**Background**

A national vocational training agency equips college workshops with small handling cells, bought by open tender. Each cell needs a six-axis bench robot arm with a gripper. Trainees program it to sort 40 mm balls and small parts. College technicians keep it running.

**Goals**

- Reach 653 mm from the first axis to the wrist centre.
- Carry 6 kg including the gripper, with its centre of mass up to 80 mm beyond the tool face.
- Turn the three arm axes at 200°/s or more, the next two at 260°/s and the tool at 400°/s. The base swings through at least 300°.
- Return to a taught point within ±0.05 mm.
- Grip work 32 to 60 mm wide, up to 0.7 kg, at full reach and full base speed.
- Offer ten signal lines, three double-acting air functions switched on the arm, and one direct air line, all within 450 mm of the tool face. No wire or hose lies outside the arm between the base and these outlets.
- Let a technician change a motor with hand tools, without cutting or soldering wires.

**Constraints**

- 1,000 a year; works cost of arm and gripper no more than 7,500 euros.
- Mass with gripper no more than 40 kg; base no wider than 220 mm.
- Benches have M10 threads on a 160 mm square. Tools fit ISO 9409-1-31.5-4-M5.
- The existing controllers supply 200 V three-phase motors, 1,300 W in all, plus 24 V and 5 V. Their cable ends in a 37-pole circular plug, MIL-DTL-5015 shell 28.
- Air at 3.9 bar, never above 4.9 bar.
- The arm must not drop when power fails.
- Dry indoor rooms; 1,500 hours a year for eight years.
- The maker has machining, sheet metal, welding and assembly halls. Its regular suppliers cover casting, forging, plastics, rubber, extrusion, gears, springs, electronics and finishing.

The designer's answer:

**What full stretch asks**

The reach is split into 75 mm from J1 to J2, 270 mm of upper arm, a 90 mm elbow offset and 295 mm of forearm: 75 + 270 + √(90² + 295²) = 653 mm. The tool face lies 80 mm beyond the wrist centre, so the load's centre can lie 160 mm beyond it.

- J2: the load asks 6 × 9.81 × 0.738 = 43 N m. The links add an estimated 41 to 45 N m.
- J5: 6 × 9.81 × 0.16 = 9.4 N m, and 9.8 with the wrist's own weight. J4 sees the same when the wrist is bent square.
- J1 carries no weight but must accelerate about 6.5 kg m², of which the load is 6 × 0.813² = 4.0.

**Choosing a layout that hides the wires**

| Choice | Taken | Rejected | Reason |
|---|---|---|---|
| Gearing | Strain wave units | Planetary gearheads | One arc minute of backlash moves the wrist 0.19 mm at 653 mm; 0.05 is allowed |
| Motors, J1 to J4 | Beside the axis, with belts | In line with the reducer | An in-line motor blocks the axis and sends the wires outside |
| Upper arm | One cheek | Fork | A second floor of 270 × 120 × 22 mm adds 1.9 kg before walls and bearings, and so 2.5 N m at J2, which is at its rating already |
| J6 motor | In the forearm, through mitre gears | Behind the J6 reducer | Even from the wrist centre outward, the 66 mm motor moves the flange out 66 − 31 = 35 mm; J5 then needs 11.5 N m against a rated 10, which takes a third of its reducer's life |

**Six drives within 1,300 W**

The motors are 400, 400, 200, 100, 100 and 100 W. All belts run 1:1.

| Axis | Ratio | Speed | Needed at rest | Rated / peak |
|---|---|---|---|---|
| J1 | 100 | 262.5°/s | none | 67 / 157 N m |
| J2 | 120 | 240°/s | 84 to 88 N m | 87 / 217 N m |
| J3 | 100 | 300°/s | 40 N m | 45 / 107 N m |
| J4 | 80 | 300°/s | 9.8 N m | 16 / 43 N m |
| J5 | 80 | 300°/s | 9.8 N m | 10 / 30 N m |
| J6 | 50 | 480°/s | none with a centred load | 7 / 23 N m |

J1's peak gives 157 / 6.5 = 24 rad/s², so full speed takes about 0.2 s. Each motor is ordered for its axis's speed. J3's is the fastest, at 300 × 100 / 6 = 5,000 rpm; one held to 3,000 would turn J3 at 180°/s, where 200 is asked. At 3,000 rpm a 400 W motor gives 1.27 N m. Through 120:1 at 70% that is 107 N m, so the reducer has the lower rating.

Each reducer runs on its own crossed roller bearing. Friction under its screws carries the torque, except at the tool flange, where a pin helps. J2's housing has twelve M4 screws at 2.25 N m, 2.8 kN each: 12 × 2,800 × 0.15 × 0.051 = 257 N m, against a peak of 217. Pilots centre the units. In the castings the dowels stand in short slots, so they clock a unit without fighting its pilot.

**A one-sided arm that resists twist**

An open channel is stiff in torsion only by its thickness, so the upper arm has a 22 mm floor and walls of about 14 mm. The load and the links beyond the elbow twist it with about 21 N m. Over 270 mm the floor alone gives about 0.03°, grooves and scoop neglected. This is steady, so teaching takes it out, but the stress at grooves and scoop is still to be worked out. A conical scoop in the inner rear edge lets the forearm turn when it is folded back.

J1 stops on two steel blocks with a rubber pad between their teeth. At 74 mm radius the drive's peak presses them with 157 / 0.074 = 2.1 kN. J2 and J3 have hardened pins that run onto rubber buffers.

**Making 1,000 a year without dies**

| Pieces | Material | Process | What it asks of the shape |
|---|---|---|---|
| Base, shoulder, upper arm, elbow housing, forearm, wrist body | Aluminium A356-T6 | Sand casting, machining | Draft, cored rooms, bosses near the openings |
| Covers | ABS | Injection moulding | 2.5 mm walls, drafted screw wells |
| Motor plates, forearm hatch | Aluminium 6061-T6 | Laser cutting | Flat; 4 mm of slot travel for the belts |
| Connector plate, bottom plate, shoulder hatch, brackets, tray | Steel S235 | Laser cutting, some bent once | 2, 4 and 5 mm sheet |
| Trunnion, cross shaft, tool flange | Steel C45 | Turning | Related seats cut together |
| J1 stop blocks | Steel C45 | Milling | Screws reached from above |
| Reducer pulleys, gripper adapter | Aluminium 6061-T6 | Turning, then milling | Pilots |
| Outlet block, swivel blocks, fingers | Aluminium 6061-T6 | Milling | Straight drillings |
| Cable liners | Acetal | Turning | Thin tube with a trapped lip |
| Buffers, pads, gasket | NBR, EPDM foam | Die cutting | Flat |

Most of the castings have closed rooms, which pressure dies can't release without splitting the piece, and the cost aim leaves little for such tools. The same aim puts one motor plate on J1 to J3, one reducer frame size on J1 and J2, and one forearm cover on both sides.

**Bought parts and the gripper**

Motors, reducers, belts, bearings, mitre gears, three 5/2 valves, connectors and fittings are bought. So is the 16 mm bore parallel gripper. Its pads open from 27.6 to 67.6 mm and press with 35 N at 3.9 bar. At full reach and base speed the work sees √(19.0² + 9.8²) = 21 m/s², so 0.7 kg pulls with 15 N. At the end of J1's ramp, 24 × 0.903 = 22 m/s² acts square to these, and the pull grows to 21 N. At a friction of 0.5 the two pads hold 35 N. A friction grip should hold twice the pull, and J1 ramps faster with less than 6 kg, so the controller keeps it to 14 rad/s² with this gripper: 0.7 × √(19.0² + 9.8² + 12.6²) = 17 N. Full speed then takes 0.33 s.

**Wires and hoses through turning axes**

Acetal liners with bores of 21, 21, 17 and 14 mm keep the wires off the fast hollow shafts of J1 to J4. The hoses end in ball-bearing rotary fittings at J1, J2 and J3, so the joints don't wind them up. The valves sit under the outlet block on the elbow, so only two air lines pass the joints.

The harness parts at plugs in the shoulder and elbow. The wrist motors are plugged through a hatch under the forearm. Beyond the outlets, a coiled twin hose feeds the gripper.

**Building up from the foot**

1. Fit J1's reducer, motor and belt in the base, then bolt on the shoulder.
2. Add the J2 drive, the upper arm, and the elbow with its two drives and valves.
3. Bolt on the forearm. Fit the wrist, shim the mitre gears, grease them and add the wrist motors.
4. Slide in the pre-wired connector plate, draw the harness through, sweep each joint and close the clips, except those in the upper arm.
5. Fit the hoses, close the upper arm's clips, set the zeros of J1 to J5 with gauge pins and close the covers. Fit the tool flange, set J6 from its dowel hole and add the gripper.

**Check against the brief**

- Reach: met, 653 mm.
- Payload: torque met as drawn, life not shown. At full stretch J2 may ask 88 N m, and 90 with the wrist brakes named below, of a reducer rated at 87. That rating is a measure of life at 2,000 rpm; catalogues allow this size and series 140 N m on average. Even at 90 N m throughout, nine in ten last 10,000 × (87 / 90)³ × 2,000 / 1,500 = 12,000 hours, the brief's eight years, at a mean of 1,500 rpm or 75°/s. That barely passes at a guessed speed and leaves out acceleration, so each reducer's life must be worked out over a work cycle before release. The other axes hold it at rest, J5 with only 0.2 N m to spare. The wrist brakes bring J3 to about 41 of its 45 N m, to be checked again with the redrawn forearm.
- Speeds: met at 240, 300 and 480°/s for the slowest axis of each group, where 200, 260 and 400 are asked, with motors ordered for their speeds.
- Base swing: met, 340° against 300°.
- Repeatability: to be tested.
- Gripping: width met, 27.6 to 67.6 mm for 32 to 60; 0.7 kg met by calculation with J1's ramp limited, pad friction to be tested. Below 0.5, a gentler ramp or a stronger gripper is needed.
- Signals and air outlets: met, at most 0.39 of 0.45 m from the tool face. The gripper takes one of the three switched air functions. Nothing lies outside between the base and the outlets.
- Motor change: met except for J1, which stays open. Its motor comes out from below, so the arm must first leave the bench, and J4's comes out only after J3's. J4's motor goes in before J4's reducer, so that and the forearm may have to come off too. A joint whose motor was out is zeroed again. A hoist must lift the arm, which weighs about 36.4 kg with the wrist brakes, before the forearm grows. That is no hand tool, so the agency must be asked whether colleges have one; if not, the base must be redrawn so that this motor comes out at the side. While a braked motor or its belt is off, the brake holds nothing and the arm would fall, so a prop comes in the box: a bought screw stand for 50 kg with a flat rubber saddle 90 mm wide. The arm is first stretched out level, by hand with the brake released if the motor is dead, while a second person bears it. The saddle is then screwed up under both cheeks of the forearm, 380 mm above the bench and 0.52 m from J2, where it bears at most 90 / 0.52 = 173 N. For J4's motor, where the forearm may have to come off, tool and load come off first, and the stand goes under the front of the elbow, 0.085 m from J3, before J3's motor is loosened. The load's share of J3's 41 N m is 6 × 9.81 × 0.455 = 27, so the stand bears (41 − 27) / 0.085 = 165 N there. For the motors of J5 and J6 too, tool and load come off first, as the stand doesn't hold the wrist. Parting the encoder plugs in the shoulder or elbow, as for a new belt, also cuts the backup of the encoders beyond them.
- Dry rooms: met; the covers go without gaskets.
- Cost: not costed, so the 7,500 euros aren't shown; quotes must be added up before release. Sand castings and shared pieces serve it; the wrist brakes and the prop add to it.
- Mass: met as drawn, 36 of 40 kg by estimate. The wrist brakes add 0.4 kg, which leaves 3.6 kg for the larger forearm, to be checked once it is drawn. Base width: met, 200 of 220 mm.
- Bench, tool, controller plug and air interfaces: met, with holes for M10 bolts on a 160 mm square, four M5 threads on 31.5 mm, 37 poles in shell 28, and fittings for 10 bar where 4.9 is the most. Motor power: met, 1,300 W.
- Power failure: partly missed. J2 to J4 have brakes, whose orders must still name the holding torque, 90 / 120 = 0.75 N m for J2; a loaded wrist sinks at J5 and can turn at J6. Both need braked motors, 26 mm longer, for which the forearm must make room. All 37 poles are taken, so the new brakes must share J4's output, whose current has to be checked, and need a further plug pair at the elbow, where the wrist's two are full.
- Eight years' duty: to be tested. J4 twists its wires by 190° over 0.106 m, 1,790° a metre against 1,800 allowed. The 6 mm hose bends at J3 to an estimated 31 mm, where 30 is the usual limit. If they fail, J4 needs a longer free run of wire and J3 a wider loop of hose.

Other trade-offs:

- The controller limits J2 by J3's angle when the arm leans back, as elbow and forearm would otherwise meet the shoulder: J2 may go to −100° with J3 at 30°, but only to −3° with J3 at −119°.
- A full-speed crash bends the J1 stop blocks, which are then renewed. J2 and J3 stops need inspection after one; what it does to their pins and castings must be worked out before release.
- The tool flange's screws hold 20 N m of J6's 23 N m peak, so its pin takes the other 3 / 0.013 = 230 N.
- The shoulder has heavy bosses on thin walls. They get chills, and the first casting is X-rayed.

The model that follows leaves out the prop. It also lacks the wrist brakes, and the arm can't be released until they and the forearm round them are drawn and checked.

design.py (build123d, millimetres) builds the pieces and their assembly, and ends with product, the parts list, where each made piece names the folder of its shop programs. Its other words: bodies: what moves as one, the first standing still; joins: how the copies of a body hold; joints: a tree, each at 0 in the pose drawn; couples: gears, screws, belts and cables; cables: drawn only; order: each copy with the way it comes from, and how far; show: about six seconds of the product at work; stands: false if it is held, hung or bolted down; mounted: what a wall, door or bench holds; yearly: how many are made in a year; spec: the ratings, loads, sizes and flows of such a product; drives: what moves each axis; tools: tool points with their payload; harnesses: wires and cables with their ends, holds and runs, cut to length. Part 1 of 4:

FILE: design.py
"""Six-axis bench robot, 653 mm reach, with a wide parallel air gripper."""
import math
from bisect import bisect
from collections import Counter, namedtuple
from functools import cache, partial
from itertools import accumulate

from build123d import *

# Each link has its own frame: x along the link, y to the robot's left, z up when the link lies level.


def point(axis, place, level):
    """The point at a level along an axis; place holds the other two coordinates."""
    u, v = place
    return {"x": (level, u, v), "y": (u, level, v), "z": (u, v, level)}[axis]


def facing(axis, place, level, way=1, spin=0):
    """A frame at that point whose z runs along the axis, or against it; spin turns its x from the first coordinate of place toward the second."""
    return Plane(point(axis, place, level), x_dir=point(axis, polar(1, spin), 0), z_dir=point(axis, (0, 0), way)).location


def polar(radius, angle, centre=(0, 0)):
    return centre[0] + radius * math.cos(math.radians(angle)), centre[1] + radius * math.sin(math.radians(angle))


def ring(pcd, count, centre=(0, 0), start=0):
    return [polar(pcd / 2, start + 360 * k / count, centre) for k in range(count)]


def grid(us, vs, centre=(0, 0), angle=0):
    return [polar(v, angle + 90, polar(u, angle, centre)) for u in us for v in vs]


def moved(places, centre):
    return [(u + centre[0], v + centre[1]) for u, v in places]


def both(value):
    return -value, value


# ---------------------------------------------------------------- axes
J2_AT = (75, 335)  # ahead of J1, and over the mounting face
UPPER_ARM = 270
ELBOW_OFFSET = 90
FOREARM = 295
FLANGE_FACE = 80
J3_AT, J4_AT, J5_AT = (UPPER_ARM, 0), (0, ELBOW_OFFSET), (FOREARM, 0)
POSE = {"J1": -99, "J2": 24, "J3": 106, "J4": 0, "J5": 50, "J6": -55}
RANGE = {"J1": (-170, 170), "J2": (-100, 135), "J3": (-119, 166), "J4": (-190, 190), "J5": (-120, 120), "J6": (-360, 360)}
# Leaning back, elbow or forearm would meet the shoulder's hump: the controller keeps J2 at or above these angles, by J3 and for any J4
J2_LEAST = {30: -100, 20: -95, 0: -81, -30: -57, -90: -55, -119: -3}
TRANSPORT = {"J1": 0, "J2": -55, "J3": 160, "J4": 90, "J5": 90}  # it stands unbolted, and hangs level from two M8 eyebolts in the shoulder
OVERTRAVEL = 2  # from the controller's limit to the hard stop

# ---------------------------------------------------------------- shop standards
# Cap screws are class 12.9: M3 takes 2 N m and M4 4.5 at the reducers' outputs, half of that elsewhere; M6 takes 9.
# Flanged screws take 1 and 2.2 N m on metal. On the covers they take 0.2 and 0.5, which presses the ABS with 12 MPa.
# All of them and the set screws carry a polyamide locking patch
PITCH = {2: 0.4, 3: 0.5, 4: 0.7, 5: 0.8, 6: 1, 8: 1.25, 16: 1.5}
CLEAR = {2: 2.4, 3: 3.4, 4: 4.5, 5: 5.5, 6: 6.6}
CAP_HEAD = {2: (3.8, 1.5), 3: (5.5, 2.5), 4: (7, 3), 5: (8.5, 4), 6: (10, 5)}  # ISO 4762: head diameter, key
FLANGED_HEAD = {3: (6.9, 2), 4: (9.4, 2.5)}  # ISO 7380-2: flange diameter, key
TAP_RUNOUT = 3  # pitches of drilled hole under a thread
REAM_STOCK = 0.1
LEAD_IN = 0.5
PILOT_PLAY = 0.03
LINER_LIP, LINER_PLAY = 2, 0.2
JOURNAL_OVER, STOP_UNDER = 0.005, 0.03  # press fits: a bearing's journal over size, the hole of a stop pin under size
DOWEL_L, DOWEL_PLAY = {3: 8, 4: 10}, 0.2  # by diameter; each stands one diameter deep in its reducer
DOWEL_RUN = 0.2  # each way along its slot: the pilot alone centres a reducer, and the dowel only clocks it
DRAFT = 1.5
BLEND = 6
COVER_WALL = 2.5
WELL_WALL = 1.8  # of the tubes that sink the cover screws
SEAM = 0.4
THIN, THICK = 2, 4  # sheet
BELT_TRAVEL, SLOT_PLAY = 4, 0.6  # of a motor plate, along and across its slots
POST_THREAD = 12  # under the plates of the large motors
Cut = namedtuple("Cut", "name kind axis d start to places angle", defaults=[0])  # kind: drill, tap, ream, bore (milled), seat (H7, with a lead-in) or slot (H9 wide, lying at the angle)
Lug = namedtuple("Lug", "at seat way axis", defaults=["y"])  # for an M4 screw inside a casting: its place, the level of its face, and the angle at which its rib runs to the wall
CENTRE = [(0, 0)]

# ---------------------------------------------------------------- drive units
Reducer = namedtuple("Reducer", "size od flange pcd count screw body depth face tail bore shaft out_d out_pcd out_count out_screw in_d in_pcd collar web way pin gauge")
SIZE_25 = Reducer(25, 115, 9, 102, 12, 4, 90, 27.5, 21, 33.5, 29, 35, 76, 57, 12, 4, 42, 35.5, 44, 8, 21, 4, 195)
SIZE_20 = Reducer(20, 95, 8, 84, 12, 3, 74, 25.5, 19, 31.5, 21, 26, 62, 46, 8, 4, 34, 27.5, 34, 8, 17, 3, 195)
SIZE_17 = Reducer(17, 84, 7, 74, 12, 3, 64, 28.5, 20, 35.5, 19, 24, 54, 40, 12, 3, 32, 25.5, 30, 6, 14, 3, 255)
OUTPUT_PILOT = 3  # depth of an output in its link
# The wrist's units are housed to order round the stock size 14 cup set, which is 50 across and 28.5 long. On J6 the circular spline itself is the pilot.
Small = namedtuple("Small", "od flange pcd count body depth face out_d out_pcd pin")
J5_UNIT = Small(70, 5, 63, 8, 56, 26, 29, 42, 27, 3)
J6_UNIT = Small(64, 9, 57, 8, 50, 26, 11, 34, 13.5, 3)
CUP_D, CUP_L, INPUT_D = 35.6, 23.5, 8
J5_SCREWS, J5_PIN_AT, J5_SINK = ring(J5_UNIT.pcd, J5_UNIT.count, start=22.5), [(-J5_UNIT.pcd / 2, 0)], 2.5
J5_OUT_SCREWS, J5_OUT_PIN, J5_SPIGOT = [polar(J5_UNIT.out_pcd / 2, way * angle) for angle in (60, 100, 140) for way in (1, -1)], [(-J5_UNIT.out_pcd / 2, 0)], (10, 3)
J5_OUT_DOWEL_L = 6  # short, so that its slot keeps a floor in the wrist's web
J6_SCREWS, J6_PIN_AT, J6_SINK = ring(J6_UNIT.pcd, J6_UNIT.count, start=22.5), [(0, -J6_UNIT.pcd / 2)], 3
J6_OUT_SCREWS, J6_OUT_PIN, J6_COLLAR = ring(J6_UNIT.out_pcd, 6), [(-13, 0)], (50, 17)
# Mastering: at a joint's zero a gauge pin drops through a reamed hole in the link into one in the reducer's flange, on J5 through the cheek into the wrist.
# On J6 a gauge with two pins joins the hole in the unit's flange to the tool flange's dowel hole.
J5_GAUGE, J6_GAUGE = [(36.5, 0)], [(0, J6_UNIT.pcd / 2)]

Frame = namedtuple("Frame", "side corner flange pcd screw pilot pilot_h shaft shaft_l flat rotor plate")
FRAME_60 = Frame(60, 80, 6, 70, 4, 50, 3, 14, 20, None, 30, 6)  # both frames are ordered with short shafts; their plates are aluminium, to lead the heat to the castings
FRAME_40 = Frame(40, 53, 5, 46, 3, 30, 2.5, 8, 14.5, 3.5, 18, 5)
KEY, KEY_SUNK, KEY_PLAY = (5, 10), 3, 0.3  # DIN 6885 A, in the 14 mm shafts: side and length
Motor = namedtuple("Motor", "watts frame stator brake encoder amps grams")
MOTOR_400 = Motor(400, FRAME_60, 67, 0, 18, 2.6, (870, 260, 0, 70))
MOTOR_400B = Motor(400, FRAME_60, 67, 29, 18, 2.6, (870, 280, 450, 70))
MOTOR_200B = Motor(200, FRAME_60, 50, 29, 18, 1.5, (560, 190, 360, 70))
MOTOR_100B = Motor(100, FRAME_40, 49, 26, 17, 1.0, (310, 80, 200, 35))
MOTOR_100 = Motor(100, FRAME_40, 49, 0, 17, 1.0, (310, 70, 0, 35))
ENCODER_SOCKET = (14.2, 4.9, 4.5)  # JST PH, six ways
SOCKET_BACK = 8  # from the end of the stator or encoder to the middle of its socket

Belt = namedtuple("Belt", "pitch width back land tooth groove depth face hub")
HTD_5M = Belt(5, 9, 1.1, 0.57, 2.05, 3.3, 2.2, 12, 13)
HTD_3M = Belt(3, 6, 0.8, 0.38, 1.15, 2.1, 1.3, 10, 9)
Stage = namedtuple("Stage", "belt teeth centres standoff")  # standoff: from the motor's flange to the middle of the belt
STAGE = {"J1": Stage(HTD_5M, 32, 55, 13.5), "J2": Stage(HTD_5M, 32, 55, 13.5), "J3": Stage(HTD_5M, 32, 90, 13.5),
         "J4": Stage(HTD_3M, 44, 57, 10), "J5": Stage(HTD_3M, 20, 132, 10), "J6": Stage(HTD_3M, 20, 90, 10)}
PULLEY_PILOT, PULLEY_LIP, PULLEY_LEAD = 4, 1, 0.8
MITRE_TEETH, MITRE_FACE, MITRE_BACK, MITRE_SCREW = 20, 4.5, 21, 16.5  # module 1; back face and set screw from the apex
# Each mitre gear is pushed home on a shim, and its thrust keeps it there. The shim is chosen to 0.05 from the measured distance of its shoulder to the wrist centre.
SHIM = (8.1, 10, 0.5)
MITRE_SHOULDER, MITRE_HUB = MITRE_BACK + SHIM[2], 10.5
CLIP_WIDTH, CLIP_BAND, CLIP_REACH = 10, 1, 7
TRUNK_CLIP, WRIST_CLIP, HOSE_CLIP, CELL_CLIP = 8, 5, 8, 14

# ---------------------------------------------------------------- swivel blocks and plug brackets
# On each of the axes J1 to J3 both air hoses end in rotary fittings. So they turn with the driven link, and aren't twisted.
TUBES = {6: 4, 4: 2.5}  # the direct line and the valves' feed, with their bores
PORT_THREAD, GALLERY_D = 5.5, 4.2  # of M5 ports
SWIVEL_BAR, SWIVEL_ENDS, SWIVEL_SCREWS, SWIVEL_GALLERY = 18, (-16, 50), (35, 45), -11  # square bar; x runs along it from the joint's axis, z from its seat toward the joint
SWIVEL_PORTS, SWIVEL_L = {6: -8, 4: 8}, 33  # by tube
# One half of each plug pair snaps into a window by its panel ears.
PLUG_FACE = {"DF11 2x3": (8, 5), "DF11 2x4": (10, 5), "DF11 2x5": (12, 5), "DF11 2x6": (14, 5), "Nano-Fit 2x3": (8.5, 6.5), "Nano-Fit 2x4": (11, 6.5)}
SHOULDER_PLUGS = {"arm bus": "DF11 2x3", "user": "DF11 2x5", "controls": "DF11 2x6", "wrist feed": "Nano-Fit 2x3", "elbow feed": "Nano-Fit 2x4"}
WRIST_PLUGS = {"wrist bus": "DF11 2x3", "wrist phases": "Nano-Fit 2x4"}
CAP_PLUGS = {"valves": "DF11 2x4", "user out": "DF11 2x5"}
WINDOW_PLAY, WINDOW_PITCH, BRACKET_W, BRACKET_SCREWS, BRACKET_END = 0.4, 12, 20, (11, 21), 7
STRAP_Z, STRAP_SCREWS, STRAP_WINDOWS = 88, both(45), both(12)  # the strap across the elbow's rear opening


def motor_level(seat, unit, joint):
    """Where the motor's flange lies along the axis, so that its pulley is in line with the reducer's."""
    return seat - unit.tail + PULLEY_PILOT - STAGE[joint].belt.face / 2 - STAGE[joint].standoff


def around(axis, pcd, angle, centre=(0, 0)):
    """One place on a reducer's bolt circle; the angle turns about the axis."""
    return [polar(pcd / 2, -angle if axis == "y" else angle, centre)]


def dowel_hole(name, axis, d, face, way, places):
    return Cut(name, "ream", axis, d, face, face + way * (DOWEL_L[d] - d + DOWEL_PLAY), places)


def dowel_slot(name, axis, d, face, way, places, centre=(0, 0), length=None):
    """A blind slot that points to the joint's axis; places is taken from there."""
    (u, v), = places
    return Cut(name, "slot", axis, d, face, face + way * ((length or DOWEL_L[d]) - d + DOWEL_PLAY), moved(places, centre), math.degrees(math.atan2(v, u)))


def reducer_seat(unit, axis, seat, depth, centre=(0, 0)):
    return [Cut("reducer seat", "seat", axis, unit.body, seat, seat - depth, [centre]),
            Cut("reducer screws", "tap", axis, unit.screw, seat, seat - 2 * unit.screw - 1, ring(unit.pcd, unit.count, centre)),
            dowel_slot("reducer dowel", axis, unit.pin, seat, -1, around(axis, unit.pcd, 180 / unit.count), centre)]


def output_seat(unit, axis, face, centre=(0, 0)):
    return [Cut("output pilot", "seat", axis, unit.out_d, face - OUTPUT_PILOT, face, [centre]),
            Cut("recess of the liner's lip", "bore", axis, unit.collar + 3, face, face + LINER_LIP, [centre]),
            Cut("bore of the liner", "bore", axis, unit.collar, face + LINER_LIP, face + unit.web + 2, [centre]),
            Cut("output screws", "drill", axis, CLEAR[unit.out_screw], face, face + unit.web + 2, ring(unit.out_pcd, unit.out_count, centre)),
            dowel_slot("output dowel", axis, unit.pin, face, 1, around(axis, unit.out_pcd, 180 / unit.out_count), centre)]


def gauge_hole(unit, axis, start, face, centre=(0, 0), turn=0):
    return Cut("mastering hole", "ream", axis, unit.pin, start, face + unit.web + 2, around(axis, unit.pcd, unit.gauge + turn, centre))


def lug_cuts(lugs):
    return [cut for lug in lugs for cut in (Cut("face of a lug", "bore", lug.axis, 15, lug.seat - 3, lug.seat, [lug.at]), Cut("screw of a lug", "tap", lug.axis, 4, lug.seat, lug.seat + 8, [lug.at]))]


def lugs_under(mount, reaches, rib=None):
    """The lugs of a block or bracket; mount is its origin, its seat and the angle at which its screws lie."""
    return [mount._replace(at=polar(reach, mount.way, mount.at), way=rib or mount.way) for reach in reaches]


def screw_face(unit, axis, face, centre=(0, 0)):
    return Cut("face under the screw heads", "bore", axis, unit.out_pcd + 2 * unit.out_screw + 2, face + unit.web + 3, face + unit.web, [centre])


# ---------------------------------------------------------------- base
FOOT, FOOT_H, FOOT_R, FOOT_HOLES = 200, 15, 22, 160
DRUM_D, BASE_H = 198, 198
BASE_ROOM_D, MOTOR_BAY, DECK_UNDER, J1_SEAT = 172, (183, 84), 166, 182
BOX_BACK, BOX_W, BOX_H = -122, 130, 130
BOX_WINDOW, WINDOW_R = (both(53), (18, 114)), 8
PANEL_SIZE, PANEL_AT = (BOX_W - 1, BOX_H - 8, 10), (0, sum(BOX_WINDOW[1]) / 2)
BOTTOM_D, BOTTOM_T, BOTTOM_OPENING, BOTTOM_RECESS = 184, 5, 158, 8
BOTTOM_SCREWS, BOTTOM_LEDGE = ring(171, 4, start=45), 21
PANEL_SCREWS = grid(both(58), (12, 120))
PLATE_SLOTS = ((-19, -1), both(38))  # of the J1 to J3 motor plates
J1_MOTOR_AT, J1_MOTOR = (STAGE["J1"].centres, 0), motor_level(J1_SEAT, SIZE_25, "J1")
J1_PLATE_SCREWS, J1_POSTS = grid(*PLATE_SLOTS, J1_MOTOR_AT), J1_MOTOR + FRAME_60.plate
# The J1 stop is two like blocks, sunk in the deck and in the shoulder, whose teeth meet over a rubber pad. The drive's peak presses them with 2.1 kN.
# They yield at 18 kN, so that a crash at full speed bends them by 3 mm and spares the castings; both are then renewed
J1_STOP_R, STOP_FOOT, STOP_FOOT_H, STOP_SUNK, STOP_PLAY = 74, (24, 42, 6), 10, 8, 0.05
TOOTH_H, TOOTH_ANGLE, TOOTH_ROOT, STOP_PAD = 13, 2.8, 1, (22, 10, 3)  # angle: of each flank, about J1
STOP_SCREWS, STOP_THREAD, STOP_BOSS = grid([0], both(13.5)), 14, (36, 52, 28)
J1_SWIVELS = Lug((0, 0), 50, 240, "z")
BASE_LUGS = lugs_under(J1_SWIVELS, SWIVEL_SCREWS)
BASE_BELOW = [Cut("recess of the bottom plate", "bore", "z", BOTTOM_D + 1, 0, BOTTOM_RECESS, CENTRE),
              Cut("M10 bench bolts", "drill", "z", 12, 0, FOOT_H + 1, grid(both(FOOT_HOLES / 2), both(FOOT_HOLES / 2))),
              Cut("bench dowels", "ream", "z", 6, 0, 8, grid([58], both(90))),
              Cut("bottom plate screws", "tap", "z", 4, BOTTOM_RECESS, BOTTOM_RECESS + 9, BOTTOM_SCREWS)]
BASE_BOSSES = [Cut("motor bosses", "bore", "z", 17, J1_MOTOR, J1_POSTS, J1_PLATE_SCREWS),
               Cut("motor plate screws", "tap", "z", 4, J1_POSTS, J1_POSTS + POST_THREAD, J1_PLATE_SCREWS)]
BASE_ABOVE = [Cut("well", "bore", "z", 176, BASE_H, J1_SEAT, CENTRE), *reducer_seat(SIZE_25, "z", J1_SEAT, 17),
              Cut("stop block screws", "tap", "z", 6, J1_SEAT - STOP_SUNK, J1_SEAT - STOP_SUNK - STOP_THREAD, moved(STOP_SCREWS, (-J1_STOP_R, 0)))]
BASE_BEHIND = [Cut("connector plate screws", "tap", "x", 4, BOX_BACK, BOX_BACK + 9, PANEL_SCREWS)]
GASKET, GASKET_GAP, GASKET_LAND = 1.5, 1, 5  # free, squeezed, wide
PANEL = BOX_BACK - GASKET_GAP - THICK  # outer face of the connector plate
MAIN_AT, MAIN_D, MAIN_THREAD, MAIN_FLANGE, MAIN_HOLES = (-18, 66), 41.3, 44.45, 50.8, 39.7  # MIL-DTL-5015 shell 28, thread 1 3/4-18
MAIN_SCREWS = grid(both(MAIN_HOLES / 2), both(MAIN_HOLES / 2), MAIN_AT)
SIGNAL_AT, AIR_AT = (30, 101), {4: (-36, 103), 6: (-10, 103)}  # air: by the tube inside
AIR_NECK, PIPE_THREAD = {4: 12, 6: 14}, (13.16, 1.337)  # bulkhead threads, of 1 mm pitch; R 1/4 to ISO 7
TRAY_Z, TRAY_L, TRAY_W, TRAY_LIP = 22, 93, 96, (14, 44, 27)  # lip: from y, to y, height
TRAY_SCREWS = grid((21, 37), [TRAY_Z + 20])
BOARD, BOARD_AT, BOARD_HOLES, BOARD_LIFT = (52, 38, 1.6), (-82, 27), grid(both(22), both(15)), 6
CELL_D, CELL_L, CELL_AT = 14.5, 50, [(-98, -39), (-84, -11)]  # ER14505, where each clip grips
EARTH_AT, EARTH_RING, SPRING_WASHER = (-44, 38), 0.8, (4.1, 7.6, 0.9)  # DIN 127 B
POST_AT, POST_H = (-38, -1.5), 40  # of the clip that holds the harness

# ---------------------------------------------------------------- shoulder
SKIRT_Z, SKIRT_R = 200, 99
J1_FACE = J1_SEAT + SIZE_25.face
PEDESTAL = [(SKIRT_Z - 5, -SKIRT_R, SKIRT_R, -SKIRT_R, SKIRT_R, 2), (224, -SKIRT_R, SKIRT_R, -SKIRT_R, SKIRT_R, 2), (233, -98, 99, -90, 92, 2), (237, -97, 99, -68, 70, 2.3),
            (245, -94, 99, -47, 47, 3), (272, -80, 101, -44, 44, 3.4), (304, -56, 106, -43, 43, 3.4)]  # z, x from and to, y from and to, fullness
PEDESTAL_ROOM = [(J1_FACE + 10, -91, 91, -90, 90, 2), (222, -91, 91, -86, 86, 2), (230, -90, 91, -60, 62, 2.3),
                 (243, -87, 91, -40, 40, 3), (270, -72, 93, -38, 38, 3.4), (298, -50, 98, -37, 37, 3.4)]
J2_MOTOR_WAY, HUMP_REACH, BARREL_R, HUMP_R = 200, 95, 68, 56
HUMP_AT = polar(HUMP_REACH, J2_MOTOR_WAY, J2_AT)
HEAD = [(*J2_AT, BARREL_R), (*HUMP_AT, HUMP_R)]
HEAD_RIM, HEAD_SIDE, HEAD_WALL, HEAD_FLOOR = -55, 59, 7, 49
SHOULDER_COVER = [(HEAD_RIM, 1.5), (-72, 2.5), (-84, 7), (-92, 16), (-96, 32), (-97, 45)]  # y, inset
SHOULDER_COVER_SCREWS = [polar(r - 10, way, (x, z)) for (x, z, r), ways in zip(HEAD, ((65, -25), (150, 275))) for way in ways]
ARM_WEB = 95  # both outputs bear on the upper arm here
J2_SEAT = ARM_WEB - SIZE_25.face
J2_MOTOR_AT, J2_MOTOR = polar(STAGE["J2"].centres, J2_MOTOR_WAY, J2_AT), motor_level(J2_SEAT, SIZE_25, "J2")
J2_PLATE_SCREWS, J2_POSTS = grid(*PLATE_SLOTS, J2_MOTOR_AT, J2_MOTOR_WAY), J2_MOTOR + FRAME_60.plate
J2_STOP_R, J2_STOP_WAY, J2_STOP_PIN, STOP_GRIP, STOP_OUT = 66, 246, 10, 22, 14
J2_STOP_AT = polar(J2_STOP_R, J2_STOP_WAY, J2_AT)
HUMP_LUG, BARREL_LUG, SHOULDER_EARTH = Lug((-35, 270), -20, 200), Lug((60, 376), -34, 100), Lug((12, 267), -48, 280)
J2_SWIVELS, SHOULDER_BRACKET = Lug(J2_AT, -48, J2_MOTOR_WAY - 180), Lug((-29, 331), -17, 230)
SHOULDER_LUGS = [HUMP_LUG, BARREL_LUG, SHOULDER_EARTH, *lugs_under(J2_SWIVELS, SWIVEL_SCREWS), *lugs_under(SHOULDER_BRACKET, BRACKET_SCREWS, 140)]
HATCH_TILT = J2_MOTOR_WAY - 90 - math.degrees(math.acos((BARREL_R - HUMP_R) / HUMP_REACH))
HATCH_FRAME = Pos(*point("y", J2_AT, 0)) * Rot(0, -HATCH_TILT, 0) * Pos(-53, 0, BARREL_R - 3)  # on the floor of its recess
HATCH, HATCH_SEAT, HATCH_OPENING, HATCH_SCREWS = (98, 84, 14), (99, 85, 14.5), (80, 68, 30), grid(both(40), both(33))
EYEBOLTS = [((66, 20), -1), ((-66, 20), -8)]  # place and seat, in the hatch's frame
EYEBOLT_BOSS_D, EYEBOLT_BOSS_DEPTH = 28, 21  # depth: under the seat
SIDE_PAD, SIDE_PAD_AT, SIDE_PAD_Y = (42, 18), (-14, 220), 92
SIDE_PAD_SCREWS = grid(both(12), [0], SIDE_PAD_AT)
FRONT_SCREWS, FRONT_PAD_X = grid([-16], (J2_AT[1] - 16, J2_AT[1] + 16)), 138
SHOULDER_BELOW = [*output_seat(SIZE_25, "z", J1_FACE), gauge_hole(SIZE_25, "z", SKIRT_Z, J1_FACE),
                  Cut("stop block screws", "tap", "z", 6, SKIRT_Z + STOP_SUNK, SKIRT_Z + STOP_SUNK + STOP_THREAD, moved(STOP_SCREWS, (J1_STOP_R, 0)))]
SHOULDER_BACK_FACE = screw_face(SIZE_25, "z", J1_FACE)
SHOULDER_LEFT = [*reducer_seat(SIZE_25, "y", J2_SEAT, J2_SEAT - HEAD_FLOOR + 1, J2_AT),
                 Cut("stop pin", "ream", "y", J2_STOP_PIN - STOP_UNDER, HEAD_SIDE, HEAD_SIDE - STOP_GRIP, [J2_STOP_AT]),
                 Cut("user threads", "tap", "y", 4, SIDE_PAD_Y, SIDE_PAD_Y - 11, SIDE_PAD_SCREWS)]
SHOULDER_RIGHT = [Cut("motor bosses", "bore", "y", 17, J2_MOTOR, J2_POSTS, J2_PLATE_SCREWS), Cut("motor plate screws", "tap", "y", 4, J2_POSTS, J2_POSTS + POST_THREAD, J2_PLATE_SCREWS),
                  Cut("cover screws", "tap", "y", 4, HEAD_RIM, HEAD_RIM + 9, SHOULDER_COVER_SCREWS), *lug_cuts(SHOULDER_LUGS)]
SHOULDER_FRONT = [Cut("spot faces", "bore", "x", 11, FRONT_PAD_X + 6, FRONT_PAD_X, FRONT_SCREWS), Cut("user threads", "tap", "x", 4, FRONT_PAD_X, FRONT_PAD_X - 8, FRONT_SCREWS)]
SHOULDER_HATCH = [Cut("hatch screws", "tap", "z", 4, 0, -10, HATCH_SCREWS),
                  *[Cut("seat of an eyebolt", "bore", "z", 21, 4, seat, [place]) for place, seat in EYEBOLTS],
                  *[Cut("eyebolt DIN 580", "tap", "z", 8, seat, seat - 14, [place]) for place, seat in EYEBOLTS]]

# ---------------------------------------------------------------- upper arm
ARM, ARM_WAIST = [(0, 0, 80), (*J3_AT, 63)], 620
ARM_INNER, ARM_RIM = 61, 112
ARM_WALL, ARM_FLOOR = 14, 22  # an open channel is stiff in torsion only by its thickness
ARM_COVER = [(ARM_RIM, 0), (126, 1.5), (138, 7), (146, 17), (150, 33), (151, 47)]  # y, inset
ARM_SEAM_R = 68  # the two covers meet in an arc about J3
ARM_COVER_SCREWS = grid([70], both(36)) + grid([205], both(47))
ARM_CAP_SCREWS = grid([228], both(32)) + [(UPPER_ARM + 54.5, 0)]
ARM_SCOOP_AT, ARM_SCOOP = (120, 100), (140, 15, 68)  # in the inner rear edge, where the forearm turns when J3 is folded back: diameter, depth, taper
ARM_RIBS, ARM_CLIPS = (112, 160), list(zip((112, 132), both(TRUNK_CLIP / 2 + CLIP_REACH)))
ARM_EARTH = (160, 28)
J3_STOP_R, J3_STOP_WAY, J3_STOP_PIN = 54, 30, 8
J3_STOP_AT = polar(J3_STOP_R, J3_STOP_WAY)
# The hardened stop pins of J2 and J3 run in grooves, each of which goes on straight at both ends and holds a rubber buffer there
Groove = namedtuple("Groove", "centre radius pin start end buffer")
STOP_GROOVES = {"J2": Groove((0, 0), J2_STOP_R, J2_STOP_PIN, J2_STOP_WAY - 90 + RANGE["J2"][0] - OVERTRAVEL, J2_STOP_WAY - 90 + RANGE["J2"][1] + OVERTRAVEL, (40, 12)),
                "J3": Groove(J3_AT, J3_STOP_R, J3_STOP_PIN, J3_STOP_WAY - RANGE["J3"][1] - OVERTRAVEL, J3_STOP_WAY - RANGE["J3"][0] + OVERTRAVEL, (24, 10))}
GROOVE_DEPTH, BUFFER_T = 13, 12


def buffer_places(groove):
    """The end of the pin's way and the direction in which it runs on, at each end of a groove."""
    return [(polar(groove.radius, angle, groove.centre), angle + turn) for angle, turn in ((groove.start, -90), (groove.end, 90))]


ARM_GAUGES = [gauge_hole(SIZE_25, "y", ARM_WEB - OUTPUT_PILOT, ARM_WEB, turn=90), gauge_hole(SIZE_20, "y", ARM_WEB - OUTPUT_PILOT, ARM_WEB, J3_AT)]
ARM_INSIDE = [Cut("J2 recess", "bore", "y", 123, ARM_INNER, ARM_WEB - OUTPUT_PILOT, CENTRE), Cut("J3 recess", "bore", "y", 101, ARM_INNER, ARM_WEB - OUTPUT_PILOT, [J3_AT]),
              *output_seat(SIZE_25, "y", ARM_WEB), *output_seat(SIZE_20, "y", ARM_WEB, J3_AT)]
ARM_OUTSIDE = [screw_face(SIZE_25, "y", ARM_WEB), screw_face(SIZE_20, "y", ARM_WEB, J3_AT),
               Cut("cover, clip and earth screws", "tap", "y", 4, ARM_RIM, ARM_RIM - 9, ARM_COVER_SCREWS + ARM_CLIPS + [ARM_EARTH] + ARM_CAP_SCREWS)]

# ---------------------------------------------------------------- elbow housing
ELBOW_BACK, ELBOW_NOSE, ELBOW_WALL = -83, 98, 4
ELBOW = [(ELBOW_BACK - 4, 40, 133.6, -55.6, 55.6, 4), (-60, 40, 136, -58, 58, 4), (10, 40, 136, -58, 58, 4), (60, 42, 136, -57, 57, 3.7),
         (ELBOW_NOSE + 4, 44, 136, -56, 56, 3.2)]  # x, z from and to, y from and to, fullness
ELBOW_CAP = [(-110, 76, 110, -30, 30, 3), (-107, 62, 122, -43, 43, 3.3), (-99, 49, 130, -52, 52, 3.7), (-90, 42, 133.2, -55.4, 55.4, 4), (ELBOW_BACK, 40, 134, -56, 56, 4)]
ELBOW_CAP_ROOM = [(-107.5, 77, 109, -29, 29, 3), (-104.7, 63, 121, -42, 42, 3.3), (-97.4, 51, 128, -50, 50, 3.7), (-89.3, 44.4, 130.8, -52.9, 52.9, 4), (ELBOW_BACK + 1, 42.3, 131.6, -53.6, 53.6, 4)]
ELBOW_R, ELBOW_SIDE, ELBOW_FLOOR, BULKHEAD = 58, 59, 50, 76
GUSSET, GUSSET_SIDE = [(0, 0, 55), (56, 66, 25), (-44, 66, 25)], 54
ELBOW_DOOR = [(0, 0, ELBOW_R), (14, 100, 25), (-55, 100, 25)]  # the right side opens this wide for the J3 motor
ELBOW_DOME = [(-ELBOW_SIDE, 1), (-67, 2), (-73, 6), (-76, 12), (-77, 19)]  # y, inset
J3_SEAT, J4_SEAT = ARM_WEB - SIZE_20.face, 88
J3_MOTOR_WAY = 105
J3_MOTOR_AT, J3_MOTOR = polar(STAGE["J3"].centres, J3_MOTOR_WAY), motor_level(J3_SEAT, SIZE_20, "J3")
J4_MOTOR_AT, J4_MOTOR = (0, ELBOW_OFFSET - STAGE["J4"].centres), motor_level(J4_SEAT, SIZE_17, "J4")
J4_SLOTS = ([-19.5], both(30.5))
J3_PLATE_SCREWS, J3_POSTS = grid(*PLATE_SLOTS, J3_MOTOR_AT, -90), J3_MOTOR + FRAME_60.plate
J4_PLATE_SCREWS, J4_POSTS = grid(*J4_SLOTS, J4_MOTOR_AT, -90), J4_MOTOR + FRAME_40.plate
ELBOW_CAP_SCREWS = grid(both(41.5), (51, 123))
ELBOW_DOME_SCREWS = [(0, -50), (49, 9), (31, 102), (-63, 56)]
ELBOW_LUG, WRIST_LUG, ELBOW_EARTH = Lug((32, 36), -48, 10), Lug((38, -14), -28, -20), Lug((-38, -20), -44, 208)
J3_LUG, J3_SWIVELS, WRIST_BRACKET = Lug((29, -33), -48, -45), Lug((0, 0), -48, 180), Lug((8, -38), -6, 180)
ELBOW_LUGS = [ELBOW_LUG, WRIST_LUG, ELBOW_EARTH, J3_LUG, *lugs_under(J3_SWIVELS, SWIVEL_SCREWS), *lugs_under(WRIST_BRACKET, BRACKET_SCREWS, 270)]
STRAP_LUGS = [Lug((y, STRAP_Z), ELBOW_BACK, rib, "x") for y, rib in zip(STRAP_SCREWS, (180, 0))]
# The outlet block is the manifold of three 5/2 valves that hang under it. Three galleries run along it: exhaust, supply, exhaust.
OUTLET_SEAT = 137
OUTLET_FLANGE, OUTLET_BODY, OUTLET_OPENING = ((-33, 70), 68, 8), ((8, 55), 60, 3.5), ((-24, 61), 60.4, 3.5)  # x from and to, width, corner
OUTLET_TOP, OUTLET_UNDER, GALLERY_Z = OUTLET_SEAT + 3, OUTLET_SEAT - 9, OUTLET_SEAT - 4.5
OUTLET_SCREWS = grid((-28.5, 65.5), both(20))
VALVE, VALVES_X, VALVE_PORTS, VALVE_SCREWS = (10, 56, 14), (25, 37, 49), (-14, -7, 0, 7, 14), grid([0], both(21))  # ports: exhaust, A, supply, B, exhaust
OUTLET_PORTS, GALLERIES = grid(VALVES_X, VALVE_PORTS[1::2]), grid(VALVE_PORTS[::2], [GALLERY_Z])
OUTLET_SIGNAL, OUTLET_FEED, OUTLET_DIRECT = (-12, 0), (13, 0), (13, -22)
ELBOW_LEFT = [*reducer_seat(SIZE_20, "y", J3_SEAT, J3_SEAT - ELBOW_FLOOR + 1), Cut("stop pin", "ream", "y", J3_STOP_PIN - STOP_UNDER, ELBOW_SIDE, ELBOW_SIDE - STOP_GRIP, [J3_STOP_AT])]
ELBOW_RIGHT = [Cut("J3 motor bosses", "bore", "y", 15, J3_MOTOR, J3_POSTS, J3_PLATE_SCREWS), Cut("J3 motor plate screws", "tap", "y", 4, J3_POSTS, J3_POSTS + POST_THREAD, J3_PLATE_SCREWS),
               Cut("dome screws", "tap", "y", 3, -ELBOW_SIDE, 7 - ELBOW_SIDE, ELBOW_DOME_SCREWS), *lug_cuts(ELBOW_LUGS)]
ELBOW_FRONT = [Cut("flange recess", "bore", "x", SIZE_17.od + 1, ELBOW_NOSE, J4_SEAT, [J4_AT]), *reducer_seat(SIZE_17, "x", J4_SEAT, J4_SEAT - BULKHEAD + 1, J4_AT)]
ELBOW_BEHIND = [Cut("J4 motor bosses", "bore", "x", 11, J4_MOTOR, J4_POSTS, J4_PLATE_SCREWS), Cut("J4 motor plate screws", "tap", "x", 3, J4_POSTS, J4_POSTS + 8, J4_PLATE_SCREWS),
                Cut("cap screws", "tap", "x", 3, ELBOW_BACK, ELBOW_BACK + 7, ELBOW_CAP_SCREWS), *lug_cuts(STRAP_LUGS)[1::2]]
ELBOW_ABOVE = [Cut("outlet block screws", "tap", "z", 3, OUTLET_SEAT, OUTLET_SEAT - 8, OUTLET_SCREWS)]

# ---------------------------------------------------------------- forearm and wrist
FORE, FORE_BELLY = [(90, 0, 46), (*J5_AT, 42)], -3000
FORE_ROOT, FORE_COLLAR, CROTCH, CHEEK_IN, CHEEK_OUT, FORE_WALL = 101, 126, 232, 34, 42, 4.5
FORE_SIDE = [(0, 0), (22, 0.8), (CHEEK_OUT, 2.2), (49, 4), (55, 9), (59, 17), (60, 29)]  # y, inset
COLLAR_R, COLLAR_CONE = 57, 19  # the collar narrows toward the elbow: its radius at the root, and its half angle
J4_FACE = J4_SEAT + SIZE_17.face
FACE_SEAL, SEAL_SPIGOT = (80, 90), ELBOW_NOSE + 0.5
J5_MOTOR_AT, J6_MOTOR_AT = (FOREARM - STAGE["J5"].centres, 0), (FOREARM - STAGE["J6"].centres, 0)
WRIST_SLOTS = (both(26.5), both(15))
J5_PLATE_SCREWS, J6_PLATE_SCREWS = grid(*WRIST_SLOTS, J5_MOTOR_AT), grid(*WRIST_SLOTS, J6_MOTOR_AT)
MOTOR_WINDOW, SERVICE_WINDOW, DRIVER_HOLE = 44, ((131, 160), (-28, 26)), 48
FORE_WINDOWS = [(SERVICE_WINDOW, -1), *[(((x - MOTOR_WINDOW / 2, x + MOTOR_WINDOW / 2), both(MOTOR_WINDOW / 2)), side) for (x, _), side in ((J5_MOTOR_AT, 1), (J6_MOTOR_AT, -1))]]
FORE_COVER_SCREWS = grid([146], both(36.5)) + grid([250], both(34))
FORE_CLIP, FORE_EARTH = (164.5, 0), (167, -29)  # on the right cheek
BELLY_Z, BELLY_AT = -43, (184, 0)  # the hatch under the sockets of both wrist motors
BELLY, BELLY_SEAT, BELLY_OPENING, BELLY_SCREWS = (84, 52, 6), (85, 53, 6.5), (68, 44, 8), grid(both(38), both(18))
HOSE_CLIP_AT, HOSE_CLIP_Z = (218, 0), 45.5
SUPPORT_BEARING, BALL_TRACK, SHAFT_BEARING = (50, 65, 7), 3, (8, 16, 5)  # 6810 and 688
FORE_BEHIND = [Cut("reducer recess", "bore", "x", SIZE_17.body + 3, ELBOW_NOSE, J4_FACE - OUTPUT_PILOT, CENTRE), *output_seat(SIZE_17, "x", J4_FACE), gauge_hole(SIZE_17, "x", SEAL_SPIGOT, J4_FACE)]
FORE_BACK_FACE = screw_face(SIZE_17, "x", J4_FACE)
FORE_LEFT = [Cut("J5 reducer seat", "seat", "y", J5_UNIT.body, CHEEK_OUT, CHEEK_IN - 1, [J5_AT]), dowel_slot("reducer dowel", "y", J5_UNIT.pin, CHEEK_OUT, -1, J5_PIN_AT, J5_AT),
             Cut("reducer, motor plate and cover screws", "tap", "y", 3, CHEEK_OUT, CHEEK_IN - 1, moved(J5_SCREWS, J5_AT) + J5_PLATE_SCREWS + FORE_COVER_SCREWS)]
FORE_RIGHT = [Cut("support bearing seat", "seat", "y", SUPPORT_BEARING[1], -CHEEK_OUT, 1 - CHEEK_IN, [J5_AT]),  # the outer ring floats along it
              Cut("mastering hole", "ream", "y", J5_UNIT.pin, -CHEEK_OUT, 1 - CHEEK_IN, moved(J5_GAUGE, J5_AT)),
              Cut("motor plate and cover screws", "tap", "y", 3, -CHEEK_OUT, 1 - CHEEK_IN, J6_PLATE_SCREWS + FORE_COVER_SCREWS),
              Cut("clip and earth screws", "tap", "y", 4, -CHEEK_OUT, 1 - CHEEK_IN, [FORE_CLIP, FORE_EARTH])]
FORE_ABOVE = [Cut("hose clip screw", "tap", "z", 4, HOSE_CLIP_Z, HOSE_CLIP_Z - 8, [HOSE_CLIP_AT])]
FORE_BELOW = [Cut("hatch screws", "tap", "z", 3, BELLY_Z, BELLY_Z + 7, moved(BELLY_SCREWS, BELLY_AT))]
WRIST_R, WRIST_SIDE, NOSE_D, J6_SEAT = 38, 32.5, J6_UNIT.od, 57
J5_OUTPUT, WRIST_WEB, WRIST_ROOM = CHEEK_OUT - J5_UNIT.face, 4.5, (58, -22, 5, [(-3, 0)])
TRUNNION_PILOT, TRUNNION_L, TRUNNION_SCREWS = 34, 10, ring(41, 6)
WRIST_LEFT = [Cut("reducer recess", "bore", "y", J5_UNIT.body + 1.5, WRIST_SIDE, J5_OUTPUT, CENTRE),
              Cut("output screws", "drill", "y", CLEAR[3], J5_OUTPUT, J5_OUTPUT - WRIST_WEB - 1, J5_OUT_SCREWS),
              dowel_slot("output dowel", "y", J5_UNIT.pin, J5_OUTPUT, -1, J5_OUT_PIN, length=J5_OUT_DOWEL_L)]
WRIST_RIGHT = [Cut("trunnion seat", "seat", "y", TRUNNION_PILOT, -WRIST_SIDE, J5_OUTPUT - WRIST_WEB, CENTRE), Cut("output pilot", "ream", "y", J5_SPIGOT[0], J5_OUTPUT - WRIST_WEB, J5_OUTPUT + 3, CENTRE),
               Cut("trunnion screws", "tap", "y", 3, -WRIST_SIDE, 7 - WRIST_SIDE, TRUNNION_SCREWS), Cut("mastering hole", "ream", "y", J5_UNIT.pin, -WRIST_SIDE, 4.5 - WRIST_SIDE, J5_GAUGE)]
WRIST_FRONT = [Cut("J6 reducer seat", "seat", "x", J6_UNIT.body, J6_SEAT, J6_SEAT - J6_UNIT.depth - 0.3, CENTRE), Cut("gear passage", "bore", "x", 23, J6_SEAT - J6_UNIT.depth, 7, CENTRE),
               Cut("reducer screws", "tap", "x", 3, J6_SEAT, J6_SEAT - 7, J6_SCREWS), dowel_slot("reducer dowel", "x", J6_UNIT.pin, J6_SEAT, -1, J6_PIN_AT)]

# ---------------------------------------------------------------- tool flange and gripper (z: from the flange face outward)
FLANGE_D, FLANGE_RECESS, FLANGE_PCD, FLANGE_DOWEL = 40, 20, 31.5, 5  # ISO 9409-1-31.5-4-M5
FLANGE_H, FLANGE_PILOT, FLANGE_FLOOR = FLANGE_FACE - J6_SEAT - J6_UNIT.face, 1.5, 9
FLANGE_SCREWS, FLANGE_PIN = ring(FLANGE_PCD, 4, start=45), [(FLANGE_PCD / 2, 0)]
FLANGE_DRIVE_PIN = dowel_hole("drive pin", "z", J6_UNIT.pin, -FLANGE_H, 1, J6_OUT_PIN)
FLANGE_CUTS = [Cut("tool screws", "tap", "z", 5, 0, -FLANGE_H - FLANGE_PILOT, FLANGE_SCREWS), Cut("tool dowel", "ream", "z", FLANGE_DOWEL, 0, -7, FLANGE_PIN),
               Cut("output screws", "drill", "z", CLEAR[3], -FLANGE_FLOOR, -FLANGE_H - 1, J6_OUT_SCREWS)]
ADAPTER_D, ADAPTER_H, GRIPPER_SCREWS = 50, 21, grid([0], both(19))
ADAPTER_FRONT = [Cut("flange screws", "drill", "z", CLEAR[5], ADAPTER_H, -1, FLANGE_SCREWS), Cut("screw heads", "bore", "z", 10, ADAPTER_H, 9, FLANGE_SCREWS),
                 Cut("gripper screws", "tap", "z", 5, ADAPTER_H, ADAPTER_H - 12, GRIPPER_SCREWS), Cut("dowel", "ream", "z", FLANGE_DOWEL, ADAPTER_H, -1, FLANGE_PIN)]
GRIPPER, JAW, JAW_AT, JAW_TOP = (40, 68, 70), (36, 14, 75), 49, 30  # depth, width, height
JAW_RODS, JAW_ROD_D, JAW_TRAVEL = [(10, 44), (-10, 76)], 10, (-6, 14)  # the pads stand 28 to 68 apart
GRIPPER_PORTS = grid(both(16), [60])
BALL_D, BALL_AT = 40, 170
FINGER_W, FINGER_T, FINGER_L, PAD, PAD_R = 20, 10, 76, (18, 24, 3), 3
FINGER_SCREWS = grid(both(5), [JAW_AT + JAW[1] / 2])
HOSE_D, COIL_D = 4, 21


# ---------------------------------------------------------------- modelling helpers
def rod(axis, d, a, b, places=((0, 0),), mode=Mode.ADD, taper=0):
    """Round bars along an axis from a to b; d holds at a, and taper narrows them toward b."""
    end = d / 2 - abs(b - a) * math.tan(math.radians(taper))
    planes = [Plane(point(axis, p, a), z_dir=point(axis, (0, 0), b - a)) for p in places]
    add([Solid.make_cone(d / 2, end, abs(b - a), p) if taper else Solid.make_cylinder(d / 2, abs(b - a), p) for p in planes], mode=mode)


def slab(x, y, z, mode=Mode.ADD, r=0, about=Axis.Z):
    """A block between two values on each axis, its edges along one axis rounded."""
    x, y, z = sorted(x), sorted(y), sorted(z)
    block = Solid.make_box(x[1] - x[0], y[1] - y[0], z[1] - z[0], Plane((x[0], y[0], z[0])))
    add(block.fillet(r, block.edges().filter_by(about)) if r else block, mode=mode)


def turned(*profile, mode=Mode.ADD):
    """A body of revolution about z from the corners (diameter, z) of its section; a third number chamfers that corner."""
    revolve(Face(Wire.make_polygon([(d / 2, 0, z) for d, z in chamfered(profile)])), Axis.Z, mode=mode)


def chamfered(profile):
    corners = []
    for before, (d, z, *size), after in zip(profile[-1:] + profile[:-1], profile, profile[1:] + profile[:1]):
        for other in (before, after) if size else ():
            share = size[0] / math.hypot((other[0] - d) / 2, other[1] - z)
            corners.append((d + (other[0] - d) * share, z + (other[1] - z) * share))
        corners += [] if size else [(d, z)]
    return corners


def slot_outline(d):
    with BuildSketch(mode=Mode.PRIVATE) as slot:
        SlotCenterToCenter(2 * DOWEL_RUN, d)
    return slot.face()

def machined(cuts, frame=Location()):
    """Takes the holes, slots, bores and seats of a list out of the part."""
    for cut in cuts:
        r, depth = cut.d / 2, abs(cut.to - cut.start)
        section = [(r, 0), (r, depth)]
        if cut.kind == "tap":
            core = r - PITCH[cut.d] / 2
            section += [(core, depth), (core, depth + TAP_RUNOUT * PITCH[cut.d])]
        elif cut.kind == "seat":
            section = [(r + LEAD_IN, 0), (r, LEAD_IN), (r, depth)]
        elif cut.kind == "ream":
            section += [(r - REAM_STOCK, depth), (r - REAM_STOCK, depth + 1)]
        outline = Wire.make_polygon([(x, 0, z) for x, z in [(0, 0), *section, (0, section[-1][1])]])
        tool = Solid.extrude(slot_outline(cut.d), (0, 0, depth)) if cut.kind == "slot" else Solid.revolve(Face(outline), 360, Axis.Z)
        add([frame * facing(cut.axis, p, cut.start, cut.to - cut.start, cut.angle) * tool for p in cut.places], mode=Mode.SUBTRACT, clean=False)


def section(x, y0, y1, z0, z1, n, slope):
    """The outline across X at x: y0 to y1 wide, z0 to z1 high. n: 2 an ellipse, 4 nearly square. Both halves lean in from z = 0 by slope, the draft."""
    y, half, edges = (y0 + y1) / 2, (y1 - y0) / 2, []
    for high in (z1, z0):
        lean = min(slope * abs(high), 0.6 * half)
        turns = [k * math.pi / 400 for k in range(401)]
        rise = [abs(math.sin(t)) ** (2 / n) if 0 < k < 400 else 0 for k, t in enumerate(turns)]
        fine = [(x, y + (half - lean * r) * math.copysign(abs(math.cos(t)) ** (2 / n), math.cos(t)), high * r) for t, r in zip(turns, rise)]
        run = [0, *accumulate(math.dist(a, b) for a, b in zip(fine, fine[1:]))]
        spots = [(bisect(run, s := run[-1] * k / 12) - 1, s) for k in range(1, 12)]
        between = [tuple(u + (v - u) * (s - run[i]) / (run[i + 1] - run[i]) for u, v in zip(fine[i], fine[i + 1])) for i, s in spots]
        ways = [Vector(0, -lean, way * high).normalized() * (run[-1] / 12) for way in (1, -1)]
        edges.append(Edge.make_spline([fine[0], *between, fine[-1]], ways, parameters=list(range(13)), scale=False))
    return Wire(edges)


def even(rows, count):
    """Rows at even steps, on curves that pass through the given ones and never overshoot them."""
    steps = [math.hypot(b[0] - a[0], max(abs(v - u) for u, v in zip(a[1:5], b[1:5]))) for a, b in zip(rows, rows[1:])]
    rates = [[(v - u) / h for u, v in zip(a, b)] for a, b, h in zip(rows, rows[1:], steps)]
    slopes = [rates[0], *([2 * p * q / (p + q) if p * q > 0 else 0 for p, q in zip(a, b)] for a, b in zip(rates, rates[1:])), rates[-1]]
    out = []
    for i in range(count):
        s, k = i * sum(steps) / (count - 1), 0
        while k < len(steps) - 1 and s > steps[k]:
            s, k = s - steps[k], k + 1
        t, h = s / steps[k], steps[k]
        out.append([(1 + 2 * t) * (1 - t) ** 2 * a + t * (1 - t) ** 2 * h * p + t * t * (3 - 2 * t) * b + t * t * (t - 1) * h * q
                    for a, b, p, q in zip(rows[k], rows[k + 1], slopes[k], slopes[k + 1])])
    return out


def body(rows, at, draft=DRAFT):
    """A smooth solid along the X of a plane through rows (x, y0, y1, z0, z1, n)."""
    return Solid.make_loft([at * section(*row, math.tan(math.radians(draft)) * min(row[5] - 2, 1)) for row in even(rows, 22)])


def lobes(circles, y, inset=0, flank=None):
    """The side outline round circles (x, z, radius), listed anticlockwise. Two circles may be joined by arcs: a positive flank radius is a waist, a negative one a belly."""
    circles, flanks = [(Vector(x, y, z), r - inset) for x, z, r in circles], []
    for (a, ra), (b, rb) in zip(circles, circles[1:] + circles[:1]):
        span, along = (b - a).length, (b - a).normalized()
        out = Vector(along.Z, 0, -along.X)
        if flank:
            reach = flank + inset
            run = ((reach + ra) ** 2 - (reach + rb) ** 2 + span ** 2) / (2 * span)
            centre = a + along * run + out * math.copysign(math.sqrt((reach + ra) ** 2 - run ** 2), flank)
            ways = [(a - centre).normalized(), (a + b - centre * 2).normalized(), (b - centre).normalized()]
            flanks.append(Edge.make_three_point_arc(*(centre + way * abs(reach) for way in ways)))
        else:
            way = along * ((ra - rb) / span) + out * math.sqrt(1 - ((ra - rb) / span) ** 2)
            flanks.append(Edge.make_line(a + way * ra, b + way * rb))
    ends = [Edge.make_tangent_arc(a @ 1, a % 1, b @ 0) for a, b in zip(flanks, flanks[1:] + flanks[:1])]
    return Wire([edge for pair in zip(flanks, ends) for edge in pair])


def pillow(circles, rows, flank=None, ruled=False):
    """A solid across the robot: the side outline, drawn in by rows (y, inset)."""
    return Solid.make_loft([lobes(circles, y, inset, flank) for y, inset in (rows if ruled else even(rows, 2 * len(rows) + 2))], ruled)


def lining(rows, wall):
    """The rows (y, inset) of the room inside a pillow."""
    inner, way = [], math.copysign(1, rows[-1][0] - rows[0][0])
    for k, (y, inset) in enumerate(rows):
        (y0, i0), (y1, i1) = rows[max(k - 1, 0)], rows[min(k + 1, len(rows) - 1)]
        share = way * wall / math.hypot(y1 - y0, i1 - i0)
        inner.append((y - (i1 - i0) * share, inset + (y1 - y0) * share))
    return inner


# ---------------------------------------------------------------- castings
# Each is its outside less its room; stock is what the foundry leaves on the faces that are machined.
UPRIGHT = Plane((0, 0, 0), x_dir=(0, 0, 1), z_dir=(0, 1, 0))
FAR = 500


def lean(height):
    return abs(height) * math.tan(math.radians(DRAFT))


def cast_lugs(lugs, stock):
    for lug in lugs:
        rod(lug.axis, 11, lug.seat - stock / 2, lug.seat + 12, [lug.at], Mode.SUBTRACT)
        with Locations(facing(lug.axis, lug.at, lug.seat + 6, 1, lug.way)):
            Box(45, 8, 8, align=(Align.MIN, Align.CENTER, Align.CENTER), mode=Mode.SUBTRACT)


def stop_boss(x, face, way):
    length, width, height = STOP_BOSS
    slab((x - length / 2, x + length / 2), both(width / 2), (face, face + way * height), Mode.SUBTRACT, BLEND)


def stop_pocket(x, face, way):
    with BuildSketch(Plane.XY.offset(face)) as pocket:
        with Locations((x, 0)):
            RectangleRounded(*STOP_FOOT)
    extrude(pocket.sketch, way * STOP_SUNK, mode=Mode.SUBTRACT)


def base_outside(stock=0):
    with BuildPart() as base:
        with BuildSketch(Plane.XY.offset(-stock)):  # connector box
            Rectangle(8 - BOX_BACK, BOX_W + 4, align=(Align.MAX, Align.CENTER))
        extrude(amount=BOX_H + stock, taper=1)
        fillet(base.edges().filter_by(Axis.X).group_by(Axis.Z)[-1], 12)
        rod("z", DRUM_D, -stock, BASE_H + stock, taper=1)
        fillet(base.edges(Select.NEW).filter_by_position(Axis.Z, 1, BASE_H), BLEND)
        with BuildSketch(Plane.XY.offset(-stock)):  # foot
            RectangleRounded(FOOT, FOOT, FOOT_R)
        extrude(amount=FOOT_H + stock, taper=1)
        if not stock:
            slab((-FAR, BOX_BACK), both(FAR), both(FAR), Mode.SUBTRACT)
    return base.part


def base_room(stock=0):
    with BuildPart() as room:
        rod("z", BASE_ROOM_D, BOTTOM_LEDGE, DECK_UNDER)
        fillet(room.edges().group_by(Axis.Z)[-1], 4)
        with BuildSketch(Plane.XY.offset(BOTTOM_LEDGE)) as bay:  # bay of the J1 motor
            Circle(MOTOR_BAY[0] / 2)
            Rectangle(*MOTOR_BAY, align=(Align.MIN, Align.CENTER), mode=Mode.INTERSECT)
            fillet(bay.vertices(), BLEND)
        extrude(amount=DECK_UNDER - BOTTOM_LEDGE - 7)
        rod("z", BOTTOM_OPENING, -stock, BOTTOM_LEDGE + 1)
        rod("z", 32, -stock, BOTTOM_LEDGE + 1, J1_PLATE_SCREWS)  # room for drill and driver
        slab((BOX_BACK - 8, 0), *BOX_WINDOW, r=WINDOW_R, about=Axis.X)
        rod("z", 13, J1_POSTS - stock / 2, DECK_UNDER, J1_PLATE_SCREWS, Mode.SUBTRACT, -2)
        stop_boss(-J1_STOP_R, J1_SEAT, -1)
        cast_lugs(BASE_LUGS, stock)
    return room.part


@cache
def make_base():
    with BuildPart() as base:
        add(base_outside())
        add(base_room(), mode=Mode.SUBTRACT)
        stop_pocket(-J1_STOP_R, J1_SEAT, -1)
        machined(BASE_BELOW + BASE_BOSSES + lug_cuts(BASE_LUGS) + BASE_ABOVE + BASE_BEHIND)
    return base.part


def shoulder_outside(stock=0):
    with BuildPart() as shoulder:
        add(pillow(HEAD, [(HEAD_RIM - stock, lean(HEAD_RIM - stock)), (0, 0), (HEAD_SIDE, lean(HEAD_SIDE))], ruled=True))
        fillet(shoulder.edges().group_by(Axis.Y)[-1], 6)
        add(body(PEDESTAL, UPRIGHT))
        fillet(shoulder.edges(Select.NEW), BLEND / 2)
        rod("y", SIZE_25.od + 3, HEAD_SIDE, J2_SEAT + stock, [J2_AT], taper=DRAFT)
        if not stock:
            slab(both(FAR), both(FAR), (0, SKIRT_Z), Mode.SUBTRACT)
    return shoulder.part


def shoulder_room(stock=0):
    with BuildPart() as room:
        add(pillow(HEAD, [(HEAD_RIM - 4, HEAD_WALL), (HEAD_FLOOR, HEAD_WALL + 1)], ruled=True))
        fillet(room.edges().group_by(Axis.Y)[-1], 3)
        add(body(PEDESTAL_ROOM, UPRIGHT))
        rod("y", 14, HEAD_RIM - 5, HEAD_RIM + 16, SHOULDER_COVER_SCREWS, Mode.SUBTRACT)
        rod("y", 12, J2_POSTS - stock / 2, HEAD_FLOOR + 1, J2_PLATE_SCREWS, Mode.SUBTRACT, -2)
        stop_boss(J1_STOP_R + 2, SKIRT_Z, 1)
        rod("y", 22, HEAD_SIDE - STOP_GRIP - 4, HEAD_FLOOR + 1, [J2_STOP_AT], Mode.SUBTRACT, -2)  # boss of the stop pin
        cast_lugs(SHOULDER_LUGS, stock)
        with Locations([HATCH_FRAME * Pos(*place, seat - EYEBOLT_BOSS_DEPTH) for place, seat in EYEBOLTS]):  # bosses of the eyebolts
            Cylinder(EYEBOLT_BOSS_D / 2, 30, align=(Align.CENTER, Align.CENTER, Align.MIN), mode=Mode.SUBTRACT)
        with BuildSketch(Plane(HATCH_FRAME)):  # land of the hatch screws
            RectangleRounded(*HATCH)
        extrude(amount=-8, mode=Mode.SUBTRACT)
    return room.part


@cache
def make_shoulder():
    with BuildPart() as shoulder:
        add(shoulder_outside())
        add(shoulder_room(), mode=Mode.SUBTRACT)
        with BuildSketch(Plane(HATCH_FRAME)):
            RectangleRounded(*HATCH_SEAT)
        extrude(amount=6, mode=Mode.SUBTRACT)
        with BuildSketch(Plane(HATCH_FRAME)):  # the driver reaches the J1 screws through here
            RectangleRounded(*HATCH_OPENING)
        extrude(amount=-10, mode=Mode.SUBTRACT)
        with BuildSketch(Plane.XZ.offset(-SIDE_PAD_Y)):  # oval seat for a user's bracket
            with Locations(SIDE_PAD_AT):
                SlotOverall(*SIDE_PAD)
        extrude(amount=SIDE_PAD_Y - SKIRT_R - 1, mode=Mode.SUBTRACT)
        stop_pocket(J1_STOP_R, SKIRT_Z, 1)
        machined(SHOULDER_BELOW + [SHOULDER_BACK_FACE] + SHOULDER_LEFT + SHOULDER_RIGHT + SHOULDER_FRONT)
        machined(SHOULDER_HATCH, HATCH_FRAME)
    return shoulder.part


def upper_arm_outside(stock=0):
    with BuildPart() as arm:
        add(pillow(ARM, [(ARM_INNER, lean(ARM_RIM - ARM_INNER)), (ARM_RIM + stock, -lean(stock))], ARM_WAIST, ruled=True))
        fillet(arm.edges().group_by(Axis.Y)[0], 3)
        d, depth, taper = ARM_SCOOP
        rod("y", d, ARM_INNER, ARM_INNER + depth, [ARM_SCOOP_AT], Mode.SUBTRACT, taper)
    return arm.part
